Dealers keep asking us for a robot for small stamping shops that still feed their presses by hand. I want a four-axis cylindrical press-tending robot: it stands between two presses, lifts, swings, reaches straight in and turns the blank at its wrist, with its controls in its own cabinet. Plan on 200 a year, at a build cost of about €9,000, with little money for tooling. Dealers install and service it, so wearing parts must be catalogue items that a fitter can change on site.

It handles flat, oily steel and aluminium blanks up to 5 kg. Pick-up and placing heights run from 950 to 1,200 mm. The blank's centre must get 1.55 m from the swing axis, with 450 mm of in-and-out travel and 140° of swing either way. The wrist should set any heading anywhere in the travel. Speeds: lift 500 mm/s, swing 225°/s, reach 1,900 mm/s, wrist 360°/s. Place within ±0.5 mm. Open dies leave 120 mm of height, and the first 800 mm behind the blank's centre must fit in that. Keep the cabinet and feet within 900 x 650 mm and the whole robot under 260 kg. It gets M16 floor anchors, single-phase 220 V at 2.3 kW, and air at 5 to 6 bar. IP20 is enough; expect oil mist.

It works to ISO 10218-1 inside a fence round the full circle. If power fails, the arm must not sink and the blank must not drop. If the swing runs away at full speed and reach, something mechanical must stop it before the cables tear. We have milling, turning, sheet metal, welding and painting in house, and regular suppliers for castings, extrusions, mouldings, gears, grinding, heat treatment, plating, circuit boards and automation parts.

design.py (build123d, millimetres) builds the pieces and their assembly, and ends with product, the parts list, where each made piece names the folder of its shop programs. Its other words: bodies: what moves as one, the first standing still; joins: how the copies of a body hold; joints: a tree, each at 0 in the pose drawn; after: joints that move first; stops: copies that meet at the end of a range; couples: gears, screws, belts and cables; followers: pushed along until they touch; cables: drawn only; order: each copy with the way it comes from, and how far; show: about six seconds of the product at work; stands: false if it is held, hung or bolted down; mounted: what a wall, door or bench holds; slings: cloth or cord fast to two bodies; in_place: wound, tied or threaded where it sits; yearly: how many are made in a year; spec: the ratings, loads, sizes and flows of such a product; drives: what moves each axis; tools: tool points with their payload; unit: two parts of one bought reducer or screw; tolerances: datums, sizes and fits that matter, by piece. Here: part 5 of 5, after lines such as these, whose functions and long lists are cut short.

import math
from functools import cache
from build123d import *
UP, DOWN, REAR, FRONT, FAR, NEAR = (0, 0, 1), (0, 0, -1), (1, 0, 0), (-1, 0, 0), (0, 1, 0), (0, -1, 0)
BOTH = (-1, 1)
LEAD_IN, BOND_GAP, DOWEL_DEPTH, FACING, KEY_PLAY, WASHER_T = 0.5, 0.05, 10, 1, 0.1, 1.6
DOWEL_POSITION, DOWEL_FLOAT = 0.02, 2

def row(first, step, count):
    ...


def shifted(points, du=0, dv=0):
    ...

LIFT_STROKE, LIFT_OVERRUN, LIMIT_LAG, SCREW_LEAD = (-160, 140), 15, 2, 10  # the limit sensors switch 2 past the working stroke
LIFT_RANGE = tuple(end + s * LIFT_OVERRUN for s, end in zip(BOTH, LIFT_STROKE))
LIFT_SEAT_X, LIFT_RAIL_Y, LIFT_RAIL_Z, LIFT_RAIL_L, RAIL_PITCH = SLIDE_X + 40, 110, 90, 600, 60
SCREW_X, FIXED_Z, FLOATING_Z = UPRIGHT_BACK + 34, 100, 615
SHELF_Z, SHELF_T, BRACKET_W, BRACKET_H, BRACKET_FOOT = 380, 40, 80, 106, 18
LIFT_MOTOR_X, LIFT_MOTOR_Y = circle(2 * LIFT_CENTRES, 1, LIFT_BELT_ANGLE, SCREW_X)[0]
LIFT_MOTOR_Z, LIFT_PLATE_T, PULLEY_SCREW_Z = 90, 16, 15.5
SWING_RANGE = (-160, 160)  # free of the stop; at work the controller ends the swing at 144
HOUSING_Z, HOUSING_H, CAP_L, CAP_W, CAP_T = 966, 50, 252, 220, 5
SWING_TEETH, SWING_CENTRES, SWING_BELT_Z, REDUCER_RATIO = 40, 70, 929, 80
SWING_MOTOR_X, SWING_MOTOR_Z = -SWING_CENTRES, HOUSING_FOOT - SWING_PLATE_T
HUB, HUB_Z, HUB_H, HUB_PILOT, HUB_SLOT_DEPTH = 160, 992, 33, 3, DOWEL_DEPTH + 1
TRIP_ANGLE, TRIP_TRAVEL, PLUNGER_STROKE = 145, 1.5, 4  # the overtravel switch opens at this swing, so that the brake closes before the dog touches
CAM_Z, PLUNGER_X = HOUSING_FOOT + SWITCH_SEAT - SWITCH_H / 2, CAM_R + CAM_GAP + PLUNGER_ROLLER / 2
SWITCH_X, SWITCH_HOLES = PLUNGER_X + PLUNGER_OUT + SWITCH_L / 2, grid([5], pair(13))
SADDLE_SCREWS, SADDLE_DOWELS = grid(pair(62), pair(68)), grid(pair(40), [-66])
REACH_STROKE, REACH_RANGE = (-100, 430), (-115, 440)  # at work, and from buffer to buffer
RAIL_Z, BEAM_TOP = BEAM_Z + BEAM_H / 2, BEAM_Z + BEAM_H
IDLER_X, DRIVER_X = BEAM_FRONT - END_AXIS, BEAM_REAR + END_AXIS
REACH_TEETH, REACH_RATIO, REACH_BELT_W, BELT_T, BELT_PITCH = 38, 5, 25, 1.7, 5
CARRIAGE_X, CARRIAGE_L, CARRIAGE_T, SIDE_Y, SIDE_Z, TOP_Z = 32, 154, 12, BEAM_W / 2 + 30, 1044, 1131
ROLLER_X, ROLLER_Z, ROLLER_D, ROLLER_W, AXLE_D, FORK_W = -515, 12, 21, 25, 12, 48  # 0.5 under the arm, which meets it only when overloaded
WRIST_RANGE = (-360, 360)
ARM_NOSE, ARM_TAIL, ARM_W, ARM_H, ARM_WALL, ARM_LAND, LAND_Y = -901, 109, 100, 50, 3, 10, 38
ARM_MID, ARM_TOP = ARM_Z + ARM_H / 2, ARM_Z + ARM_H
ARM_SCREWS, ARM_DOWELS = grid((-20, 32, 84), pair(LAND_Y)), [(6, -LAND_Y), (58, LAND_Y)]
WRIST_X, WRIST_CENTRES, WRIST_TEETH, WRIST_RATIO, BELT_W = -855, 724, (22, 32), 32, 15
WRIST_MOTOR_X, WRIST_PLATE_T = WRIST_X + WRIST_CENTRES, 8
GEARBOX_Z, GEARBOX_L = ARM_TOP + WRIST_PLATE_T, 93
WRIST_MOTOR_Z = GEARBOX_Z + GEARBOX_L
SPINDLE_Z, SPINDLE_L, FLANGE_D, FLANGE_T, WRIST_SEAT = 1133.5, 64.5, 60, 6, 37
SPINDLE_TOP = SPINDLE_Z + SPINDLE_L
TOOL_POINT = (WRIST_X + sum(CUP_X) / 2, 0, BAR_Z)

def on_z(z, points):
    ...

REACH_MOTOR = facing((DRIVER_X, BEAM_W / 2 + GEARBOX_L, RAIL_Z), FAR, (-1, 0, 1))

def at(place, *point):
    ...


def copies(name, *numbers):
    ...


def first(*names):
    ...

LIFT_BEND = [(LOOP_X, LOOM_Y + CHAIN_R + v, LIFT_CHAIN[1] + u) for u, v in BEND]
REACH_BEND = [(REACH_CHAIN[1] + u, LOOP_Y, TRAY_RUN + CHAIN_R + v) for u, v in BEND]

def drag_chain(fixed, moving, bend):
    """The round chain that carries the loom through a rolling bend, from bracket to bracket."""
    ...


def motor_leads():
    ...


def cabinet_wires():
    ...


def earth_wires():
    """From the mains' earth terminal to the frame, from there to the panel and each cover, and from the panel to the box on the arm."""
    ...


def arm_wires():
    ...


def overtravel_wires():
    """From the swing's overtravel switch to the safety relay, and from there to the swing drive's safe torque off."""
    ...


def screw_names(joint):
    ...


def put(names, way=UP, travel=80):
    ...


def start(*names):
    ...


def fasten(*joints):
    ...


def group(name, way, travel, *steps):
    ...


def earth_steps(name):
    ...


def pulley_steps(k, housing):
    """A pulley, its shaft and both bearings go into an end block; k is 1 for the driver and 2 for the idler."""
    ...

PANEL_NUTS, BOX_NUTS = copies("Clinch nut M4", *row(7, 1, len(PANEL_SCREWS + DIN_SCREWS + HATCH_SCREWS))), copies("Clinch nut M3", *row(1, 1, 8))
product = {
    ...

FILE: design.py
    "joins": [
        # MAG fillet welds on the posts; TIG corner seams, dressed flush, on the skins
        *[[a, "Base plate-1", "weld"] for a in first("Near post", "Far post")],
        *[[a, "Crossbar-1", "weld"] for a in first("Near post", "Far post")],
        ["Front deck-1", "Front shell-1", "weld"],
        *[[a, "Rear deck-1", "weld"] for a in first("Near side", "Far side")],
        *[[a, "Front deck-1", "press"] for a in copies("Clinch nut M4", 1, 2, 3, 4)],
        *[[a, "Electrical panel-1", "press"] for a in PANEL_NUTS],
        *[[a, "Box base-1", "press"] for a in BOX_NUTS],
        *[[a, "Near side-1", "press"] for a in copies("Clinch nut M5", 1, 2, 3, 4)],
        *[[a, "Far side-1", "press"] for a in copies("Clinch nut M5", 5, 6, 7, 8) + copies("Clinch nut M4", 5, 6)],
        *[[a, "Loom tray-1", "press"] for a in copies("Clinch nut M5", 9, 10)],
        *[[a, "Electrical panel-1", "press"] for a in copies("Standoff", *row(1, 1, 6))],
        *[[a, "DIN rail-1", "clamp"] for a in first("Terminal block", "Breaker", "Contactor", "Safety relay", "Power supply") + ["Contactor-2"]],
        ["Cable bush-1", "Column plate-1", "press"],
        ["Roller axle-1", "Roller fork-1", "glue"],  # retaining compound
        *[[a, "Friction shoe-1", "glue"] for a in copies("Swing buffer", 1, 2)],
        *[[a, "Tool bar-1", "glue"] for a in copies("Tube clip", 1, 2)],
        # The floating bearing (k5) and the dowels (m6 in H7) are light drive fits, drawn at nominal size
        ["Floating support ring-1", "Ball screw-1", "press"], ["Dowel-1", "Reducer output-1", "press"], ["Tool dowel-1", "Wrist spindle-1", "press"],
        *[[a, "Hub block-1", "press"] for a in copies("Dowel", 2, 3)],
        *[[a, "Top plate-1", "press"] for a in copies("Dowel", 4, 5)],
        *[[a, "Lift plate-1", "press"] for a in copies("Dowel", 6, 7)],
        *[[f"Pulley bearing inner-{n}", f"Pulley shaft-{(n + 1) // 2}", "press"] for n in (1, 2, 3, 4)],
        *[["Bellows-1", a, "glue"] for a in copies("Bellows lower frame", 1, 2) + copies("Bellows upper frame", 1, 2)],
        *[[a, "Small servo-2", "tie"] for a in copies("Cable tie", 1, 2)],
        ["Loom tie-1", "Loom outrigger-1", "tie"],
    ],
    "joints": [
        {"name": "lift", "type": "slide", "on": "cabinet", "moves": "column", "at": (LIFT_SEAT_X, 0, SHELF_Z), "axis": UP, "range": LIFT_RANGE},
        # The controller ends the swing at 144 degrees. At 145 the overtravel switch opens; at 162 the dog meets its pad on the friction shoe
        {"name": "swing", "type": "hinge", "on": "column", "moves": "turntable", "at": (0, 0, HOUSING_Z), "axis": UP, "range": SWING_RANGE},
        {"name": "overtravel plunger", "type": "slide", "on": "column", "moves": "overtravel plunger", "at": (SWITCH_X, 0, CAM_Z), "axis": REAR, "range": (0, PLUNGER_STROKE)},
        {"name": "reach", "type": "slide", "on": "turntable", "moves": "carriage", "at": (CARRIAGE_X, 0, RAIL_Z), "axis": FRONT, "range": REACH_RANGE},
        # The long tool bar turns right round once the arm is out past the beam's nose
        {"name": "wrist", "type": "hinge", "on": "carriage", "moves": "hand", "at": (WRIST_X, 0, ARM_MID), "axis": UP, "range": WRIST_RANGE, "after": {"reach": 340}},
        *[{"name": name, "type": "hinge", "on": on, "moves": name, "at": point, "axis": axis} for name, on, point, axis in (
            ("lift screw", "cabinet", (SCREW_X, 0, FIXED_Z), UP), ("lift rotor", "cabinet", (LIFT_MOTOR_X, LIFT_MOTOR_Y, LIFT_MOTOR_Z), UP),
            ("reducer input", "column", (0, 0, HOUSING_Z), UP), ("swing rotor", "column", (SWING_MOTOR_X, 0, SWING_MOTOR_Z), UP),
            ("reach pulley", "turntable", (DRIVER_X, 0, RAIL_Z), NEAR), ("reach idler", "turntable", (IDLER_X, 0, RAIL_Z), NEAR),
            ("reach rotor", "turntable", at(REACH_MOTOR, 0, 0, 0), NEAR), ("roller", "turntable", (ROLLER_X, 0, BEAM_TOP + ROLLER_Z), NEAR),
            ("wrist pulley", "carriage", (WRIST_MOTOR_X, 0, GEARBOX_Z), UP), ("wrist rotor", "carriage", (WRIST_MOTOR_X, 0, WRIST_MOTOR_Z), UP))],
    ],
    "couples": [
        {"follows": "lift screw", "drive": "lift", "ratio": -360 / SCREW_LEAD, "between": first("Ball screw", "Ball nut"), "unit": True},
        *[{"follows": "lift rotor", "drive": "lift screw", "between": first("Lift pulley", "Screw pulley"), "belt": belt} for belt in copies("Lift belt", 1, 2)],
        {"follows": "reducer input", "drive": "swing", "ratio": -REDUCER_RATIO, "between": first("Reducer input", "Reducer output"), "unit": True},
        {"follows": "swing rotor", "drive": "reducer input", "between": first("Swing pulley", "Reducer pulley"), "belt": "Swing belt-1"},
        {"follows": "reach pulley", "drive": "reach", "ratio": 360 / (REACH_TEETH * BELT_PITCH), "between": first("Reach pulley", "Belt clamp"), "belt": "Reach belt-1"},
        {"follows": "reach idler", "drive": "reach pulley", "between": copies("Reach pulley", 2, 1), "belt": "Reach belt-1"},
        {"follows": "reach rotor", "drive": "reach pulley", "ratio": REACH_RATIO, "between": first("Reach gearbox input", "Reach gearbox output"), "unit": True},
        {"follows": "wrist pulley", "drive": "wrist", "between": first("Wrist pulley", "Spindle pulley"), "belt": "Wrist belt-1"},
        {"follows": "wrist rotor", "drive": "wrist pulley", "ratio": WRIST_RATIO, "between": first("Wrist gearbox input", "Wrist gearbox output"), "unit": True},
    ],
    "followers": [{"joint": "overtravel plunger", "between": first("Overtravel plunger", "Overtravel cam"), "toward": -1}],
    "drives": [
        {"joint": "lift", "by": first("Lift servo", "Lift rotor"), "rated": 1350, "peak": 4000, "speed": 500, "brake": True},
        {"joint": "swing", "by": first("Swing servo", "Swing rotor"), "rated": 150, "peak": 395, "speed": 225, "brake": True},
        {"joint": "reach", "by": first("Small servo", "Small rotor"), "rated": 190, "peak": 570, "speed": 1900},
        {"joint": "wrist", "by": ["Small servo-2", "Small rotor-2"], "rated": 40, "peak": 64, "speed": 360},  # 1570 N in the belt at the peak
    ],
    "tools": [{"on": "Tool bar-1", "at": TOOL_POINT, "payload_kg": 5}],
    "stops": [{"joint": joint, "at": end, "between": between} for joint, end, between in (
        ("lift", LIFT_RANGE[0], ["Buffer-1", "Upright-1"]), ("lift", LIFT_RANGE[1], ["Buffer-3", "Upright-1"]),
        ("reach", REACH_RANGE[0], ["Striker-1", "Reach buffer-2"]), ("reach", REACH_RANGE[1], ["Striker-1", "Reach buffer-1"]))],
    # The cloth pleats open and close between their frames; they carry no load
    "slings": [["Bellows-1", "cabinet", "column"]],
    # Anchored by four M16, inside the press line's interlocked guard
    "stands": False,
    "mounted": copies("Foot", 1, 2),
    # Pairs of dowel holes that meet a pair in another piece; each is reamed in one set-up
    "tolerances": {piece: {"features": [{"at": p, "size": "H7", "position": DOWEL_POSITION} for p in holes]} for piece, holes in (
        ("Hub block", on_z(HUB_H - DOWEL_DEPTH / 2, SADDLE_DOWELS)),
        ("Saddle", on_z(DOWEL_DEPTH / 2, SADDLE_DOWELS)),
        ("Top plate", on_z(CARRIAGE_T / 2, shifted(ARM_DOWELS, -CARRIAGE_X))),
        ("Arm", on_z((ARM_LAND - ARM_H) / 2, ARM_DOWELS)))},
    # Rails. 220 V 1~, 11 A: mains cable, isolator, C16 breaker, filter, two contactors in series, terminal block, four drives.
    #   The earth core goes to its own lug in the base plate, and on to the panel, each cover and the box; the motors' run in their power leads.
    #   24 V, 5 A, from the power supply behind the filter: safety relay, controller, I/O board, fan, the drives' control side.
    # Lift and swing servos (5 A, 15 A peak): a large drive each. Reach and wrist servos (2.8 A, 8.5 A peak): a small drive each.
    #   Each has an orange power lead and a green encoder lead; the wrist's plug into the junction block.
    #   The drives share one DC link, so the resistor on the lift drive brakes all axes. The controller's bus runs from drive to drive.
    # Lift and swing brakes (24 V, 0.5 A each): blue two-core leads from the I/O board's brake output, fed through the safety relay.
    # Lift limits, swing home, reach limits: grey leads to the I/O board's opto inputs.
    # Vacuum switch and both valves: grey multicore from the I/O board, through the junction block.
    # Safety relay, two channels each: the stops of cabinet, pendant and press line in series; the guard door; the pendant's enabling switch.
    #   All but the cabinet's button come by the yellow cable in the conduit, with the reset button that stands outside the guard.
    #   It quick-stops the drives and withdraws the press permit at once, and drops both contactors and both brakes 0.4 s later.
    #   Its fourth input is the swing's overtravel switch, by the yellow four-core lead in the loom. That one acts with no delay:
    #   it opens the swing drive's safe torque off (yellow lead), and drops both contactors and both brakes.
    #   It resets only by the reset button, with both contactors' mirror contacts closed.
    #   Reset with the enabling switch held bridges the overtravel switch for 10 s, to jog the arm back.
    # The vacuum valve is open without power, so the blank stays held. The pendant's data and the press's timing signals go to the controller.
    # Air: inlet, regulator outside the far side, loom, tee to both valves, ejector, filter, rotary elbow, hollow spindle, cups.
    "cables": [*motor_leads(), *cabinet_wires(), *earth_wires(), *arm_wires(),
               drag_chain("cabinet", "column", LIFT_BEND), drag_chain("turntable", "carriage", REACH_BEND), *overtravel_wires()],
    "order": [
        start("Base plate-1"), put(first("Near post", "Far post")), put("Crossbar-1"),
        *group("mast", UP, 80, start("Upright-1"), put(copies("Rib", 1, 2), FRONT), *fasten("ribs", "near service", "far service")), *fasten("mast"),
        put(copies("Foot", 1, 2), DOWN), *fasten("feet", "jacks"),
        put(copies("Loom clip", 1, 2)), *fasten("clips"),
        put(copies("Lift rail", 1, 2), FRONT), *fasten("lift rails"),
        put(copies("Lift block", 1, 3), UP, 460), put(copies("Lift block", 2, 4), UP, 280),
        *group("lift drive", REAR, 120, start(*first("Lift servo", "Lift rotor")), put("Lift pulley-1", DOWN), *fasten("lift pulley"),
               put("Lift motor plate-1", DOWN), *fasten("lift motor")),
        put(copies("Washer M8", 1, 2), FRONT, 20), *fasten("lift motor plate"),
        *group("column", FRONT, 400, start("Lift plate-1"), put(copies("Dowel", 6, 7), FRONT, 20), put("Column-1", FRONT), put(screw_names("lift plate"), FRONT, 230),
               put("Column grommet-1", FRONT, 20)),
        *fasten("lift blocks"), put("Chain post-1"), *fasten("chain post"),
        put(copies("Chain end", 1, 2), FRONT), *fasten("post chain", "column chain"),
        *group("screw", REAR, 160, start(*first("Ball screw", "Ball nut")), put("Nut bracket-1", UP, 340), *fasten("ball nut"),
               put(copies("Buffer", 1, 2), DOWN, 20), put(copies("Buffer", 3, 4), UP, 20),
               put(first("Fixed support", "Fixed support ring"), DOWN, 110), put("Screw locknut-1", DOWN),
               put("Screw key-1", REAR, 20), put("Screw pulley-1", DOWN), *fasten("screw pulley"),
               put(first("Floating support", "Floating support ring"))),
        *fasten("supports", "nut bracket"), {"put": copies("Lift belt", 1, 2), "in_place": "wound"}, put(copies("Lift sensor", 1, 2), REAR),
        *group("swing drive", UP, 260, start("Swing housing-1"), put(first("Reducer case", "Reducer output", "Reducer input")), *fasten("reducer"),
               put("Reducer pulley-1", DOWN), *fasten("reducer pulley"),
               *group("swing motor", DOWN, 60, start(*first("Swing servo", "Swing rotor")), put("Swing pulley-1"), *fasten("swing pulley"),
                      put("Swing motor plate-1"), *fasten("swing motor"), {"put": ["Swing belt-1"], "in_place": "wound"}),
               put(copies("Washer M6", 1, 2, 3, 4), DOWN, 20), *fasten("swing motor plate"),
               put("Cable sleeve-1", UP, 100), *fasten("sleeve"), put("Dowel-1", UP, 20),
               put("Overtravel cam-1", DOWN, 30), put("Cam screw-1", FAR, 20),
               put(first("Overtravel switch", "Overtravel plunger"), DOWN, 30), put(copies("Washer M4", 1, 2), DOWN, 20), *fasten("overtravel switch")),
        *fasten("near housing", "far housing"),
        *group("panel", REAR, 360, start("Electrical panel-1"), put(copies("Standoff", *row(1, 1, 6)) + PANEL_NUTS, FRONT, 20),
               put(copies("Grommet", 1, 2, 3), REAR, 20), *earth_steps("panel earth"),
               put("DIN rail-1", REAR), *fasten("din rail"),
               *[put(copy, FAR, 340) for copy in ("Terminal block-1", "Breaker-1", "Contactor-1", "Contactor-2", "Safety relay-1", "Power supply-1")],
               put(copies("Large drive", 1, 2) + copies("Small drive", 1, 2) + first("Braking resistor", "Motion controller", "Mains filter", "Hatch cover"), REAR),
               *fasten("panel units", "hatch"), put("IO board-1", REAR), *fasten("board")),
        *fasten("panel feet"), put("Earth lug-1", UP, 20), *fasten("earth"),
        *[{"put": [name], "path": [(0, 0, -25), (42, 0, 0), (0, s * 160, 0)]} for s, name in zip(BOTH, screw_names("panel head"))],
        *group("rear enclosure", REAR, 450, start("Rear deck-1"), put("Near side-1", NEAR), put("Far side-1", FAR),
               put(copies("Clinch nut M5", *row(1, 1, 8)), FRONT, 20), *earth_steps("side earth"),
               put(copies("Clinch nut M4", 5, 6), NEAR, 20), put(copies("Small grommet", 2, 3), FAR, 20), put("Air regulator-1", FAR), *fasten("regulator"),
               put(copies("Cable gland", 1, 2, 3, 4) + first("Conduit gland", "Air inlet"), NEAR, 30),
               put(copies("Gland nut", 1, 2, 3, 4) + first("Conduit nut", "Air inlet nut"), FAR, 20)),
        *fasten("rear sides"),
        *group("hood", FRONT, 500, start("Front shell-1"), put("Front deck-1"), put(copies("Clinch nut M4", 1, 2, 3, 4), DOWN, 20), *earth_steps("hood earth")),
        *fasten("near seam", "far seam", "deck"), put("Latch plate-1", NEAR, 20), *fasten("latch"),
        *group("bellows", UP, 320, start("Bellows-1"), *[put(half, DOWN, 20) for half in copies("Bellows lower frame", 1, 2)],
               *[put(half, UP, 20) for half in copies("Bellows upper frame", 1, 2)]), *fasten("bellows foot"), put("Column plate-1"), *fasten("column plate", "bellows top"),
        put(first("Home sensor", "Cable bush")), *fasten("home sensor"),
        *group("swing stop", UP, 60, start("Shoe nut-1"), put("Swing stop-1"), put("Friction shoe-1"), *fasten("friction shoe"),
               put(copies("Swing buffer", 1, 2), UP, 20)), *fasten("swing stop"),
        *group("hub", UP, 60, start("Hub block-1"), put("Swing dog-1", DOWN), *fasten("dog"), put(copies("Dowel", 2, 3), UP, 20)),
        *fasten("hub"),
        *group("beam", UP, 60, start("Beam-1"), put("Saddle-1", DOWN), *fasten("beam"),
               put(copies("Reach sensor", 1, 2)), *fasten("reach sensors")),
        *fasten("saddle"),
        *group("tray", UP, 120, start("Loom tray-1"), put(copies("Clinch nut M5", 9, 10), DOWN, 20), put("Tray grommet-1", UP, 20)), *fasten("tray"),
        *group("driving end", REAR, 80, *pulley_steps(1, "Rear block-1"), put("Circlip-1", NEAR, 20)), *fasten("rear block"),
        *group("idling end", FRONT, 80, *pulley_steps(2, "Front block-1"), put("Circlip-2", NEAR, 20), put("Circlip-3", FAR, 20)), *fasten("front block"),
        *group("front buffer", UP, 80, start("Buffer abutment-1"), put("Reach buffer-1", REAR, 20)),
        *group("rear buffer", UP, 80, start("Buffer abutment-2"), put("Reach buffer-2", FRONT, 20)), *fasten("abutments"),
        put("Bearing shim-1", FAR, 20),
        put(first("Reach gearbox", "Reach gearbox ring", "Reach gearbox input", "Reach gearbox output"), FAR), *fasten("reach gearbox"),
        put(first("Small servo", "Small rotor"), FAR), *fasten("reach motor"),
        put("End cover-1", NEAR), *fasten("end cover"),
        put("Reach rail-1", NEAR), put("Reach rail-2", FAR, 40), *fasten("near rail", "far rail"),
        put(copies("Reach block", 2, 4), FRONT, 720), put(copies("Reach block", 1, 3), FRONT, 640),
        put("Side plate-1", NEAR), put("Side plate-2", FAR, 40), *fasten("near side plate", "far side plate"),
        put("Striker-1"), put(copies("Belt clamp", 1, 2)), {"put": ["Reach belt-1"], "in_place": "threaded"}, put(copies("Belt anchor", 1, 2)), *fasten("belt clamps"),
        put("Top plate-1"), *fasten("top plate", "striker", "reach jack", "anchors"), put(copies("Dowel", 4, 5), UP, 20),
        *group("steady", UP, 40, start("Roller fork-1"), put("Steady roller-1"), put("Roller axle-1", NEAR)), *fasten("fork"),
        put("Loom outrigger-1", FAR, 60), *fasten("outrigger"),
        put(copies("Chain end", 3, 4), UP, 45), *fasten("tray chain", "outrigger chain"), put(copies("Nut M5", 1, 2), DOWN, 20),
        *group("arm", UP, 80, start("Arm-1"),
               {"put": ["Wrist housing-1"], "path": [(0, 0, 6), (-90, 0, 0)]}, *fasten("lower housing"),
               {"put": ["Wrist housing-2"], "path": [(0, 0, -6), (-90, 0, 0)]}, put(copies("Washer M5", 1, 2, 3, 4), UP, 20), *fasten("upper housing"),
               put("Spindle pulley-1", FRONT, 100),
               *group("wrist drive", UP, 80, start(*first("Wrist gearbox", "Wrist gearbox ring", "Wrist gearbox input", "Wrist gearbox output")),
                      put("Wrist motor plate-1", DOWN), *fasten("wrist gearbox"), put("Wrist pulley-1", DOWN), *fasten("wrist pulley"),
                      put(["Small servo-2", "Small rotor-2"]), *fasten("wrist motor")),
               {"put": ["Wrist belt-1"], "in_place": "threaded"},
               *group("spindle", DOWN, 80, start("Wrist spindle-1"), put("Tool dowel-1", DOWN, 20), put("Hose barb-1", FRONT, 20),
                      put(first("Wrist bearing inner", "Wrist bearing outer")), put("Wrist spacer-1"), put("Spindle key-1", REAR, 20)),
               put("Wrist spacer-2"), put(["Wrist bearing inner-2", "Wrist bearing outer-2"]), put("Spindle locknut-1"),
               put(first("Rotary elbow", "Rotary elbow stem")), *fasten("elbow"), put("Jack bar-1"),
               *fasten("jack bar", "wrist jack", "wrist plate"), put("Nose cap-1", FRONT), put("Tail cap-1", REAR), *fasten("nose cap", "tail cap")),
        *fasten("arm"),
        *group("box", UP, 220, start("Box base-1"), put(BOX_NUTS[:4], FAR, 15), put(BOX_NUTS[4:], NEAR, 15),
               put("Small grommet-1", FRONT, 20), put("Slot grommet-1", UP, 40)),
        put("Earth lug-6", UP, 110), *fasten("box floor", "box earth"), put("Junction block-1", UP, 110), *fasten("junction"),
        *group("ejector", UP, 60, start("Ejector-1"), put("Air nipple-1", REAR, 20)),
        put(first("Vacuum filter", "Vacuum switch", "Vacuum valve", "Release valve", "Air tee")), *fasten("air units"),
        {"put": copies("Cable tie", 1, 2) + first("Loom tie"), "in_place": "tied"},
        put("Box side-1", FAR, 20), *fasten("far box"), put("Grommet-4", FAR, 20), put("Box cover-1", UP, 110), *fasten("near box"),
        *group("bail", UP, 40, start("Cable bail-1"), put("Nut M5-3", DOWN, 20)), put("Nut M5-4", DOWN, 15),
        *group("tool", DOWN, 40, start("Tool bar-1"), put(copies("Inner suction cup", 1, 2, 3) + first("Outer suction cup"), DOWN, 20),
               put(copies("Tube clip", 1, 2), UP, 20)),
        *fasten("tool bar"),
        *group("rear panel", REAR, 80, start("Rear panel-1"), put("Fan-1", FRONT), *fasten("fan"), *earth_steps("back earth"),
               put(first("Stop button", "Isolator knob"), REAR), put(first("Stop contacts", "Isolator switch"), FRONT)),
        *fasten("rear panel"),
    ],
    "show": [
        {"move": {"swing": -40, "wrist": 40, "reach": 400}, "seconds": 1.1},
        {"move": {"lift": -140}, "seconds": 0.6},
        {"move": {"lift": 60}, "seconds": 0.7},
        {"move": {"reach": 0}, "seconds": 0.6},
        {"move": {"swing": 60, "wrist": -60}, "seconds": 1},
        {"move": {"reach": 420}, "seconds": 0.6},
        {"move": {"lift": -140}, "seconds": 0.6},
        {"move": {"lift": 0}, "seconds": 0.5},
        {"move": {"swing": 0, "wrist": 0, "reach": 0}, "seconds": 1},
    ],
    "spec": {"grams": 230000, "volts": 220, "watts": 2300, "ip": 20,
             "loads": [{"on": "Tool bar-1", "newtons": 50, "way": DOWN, "at": TOOL_POINT}],
             "flows": [{"of": "air", "bar": 1, "bore": 1.5, "in": (WRIST_X + 6, 0, SPINDLE_TOP + 2.75), "out": (WRIST_X - FLANGE_D / 2 - 8, 0, SPINDLE_Z + FLANGE_T / 2)}]},
}
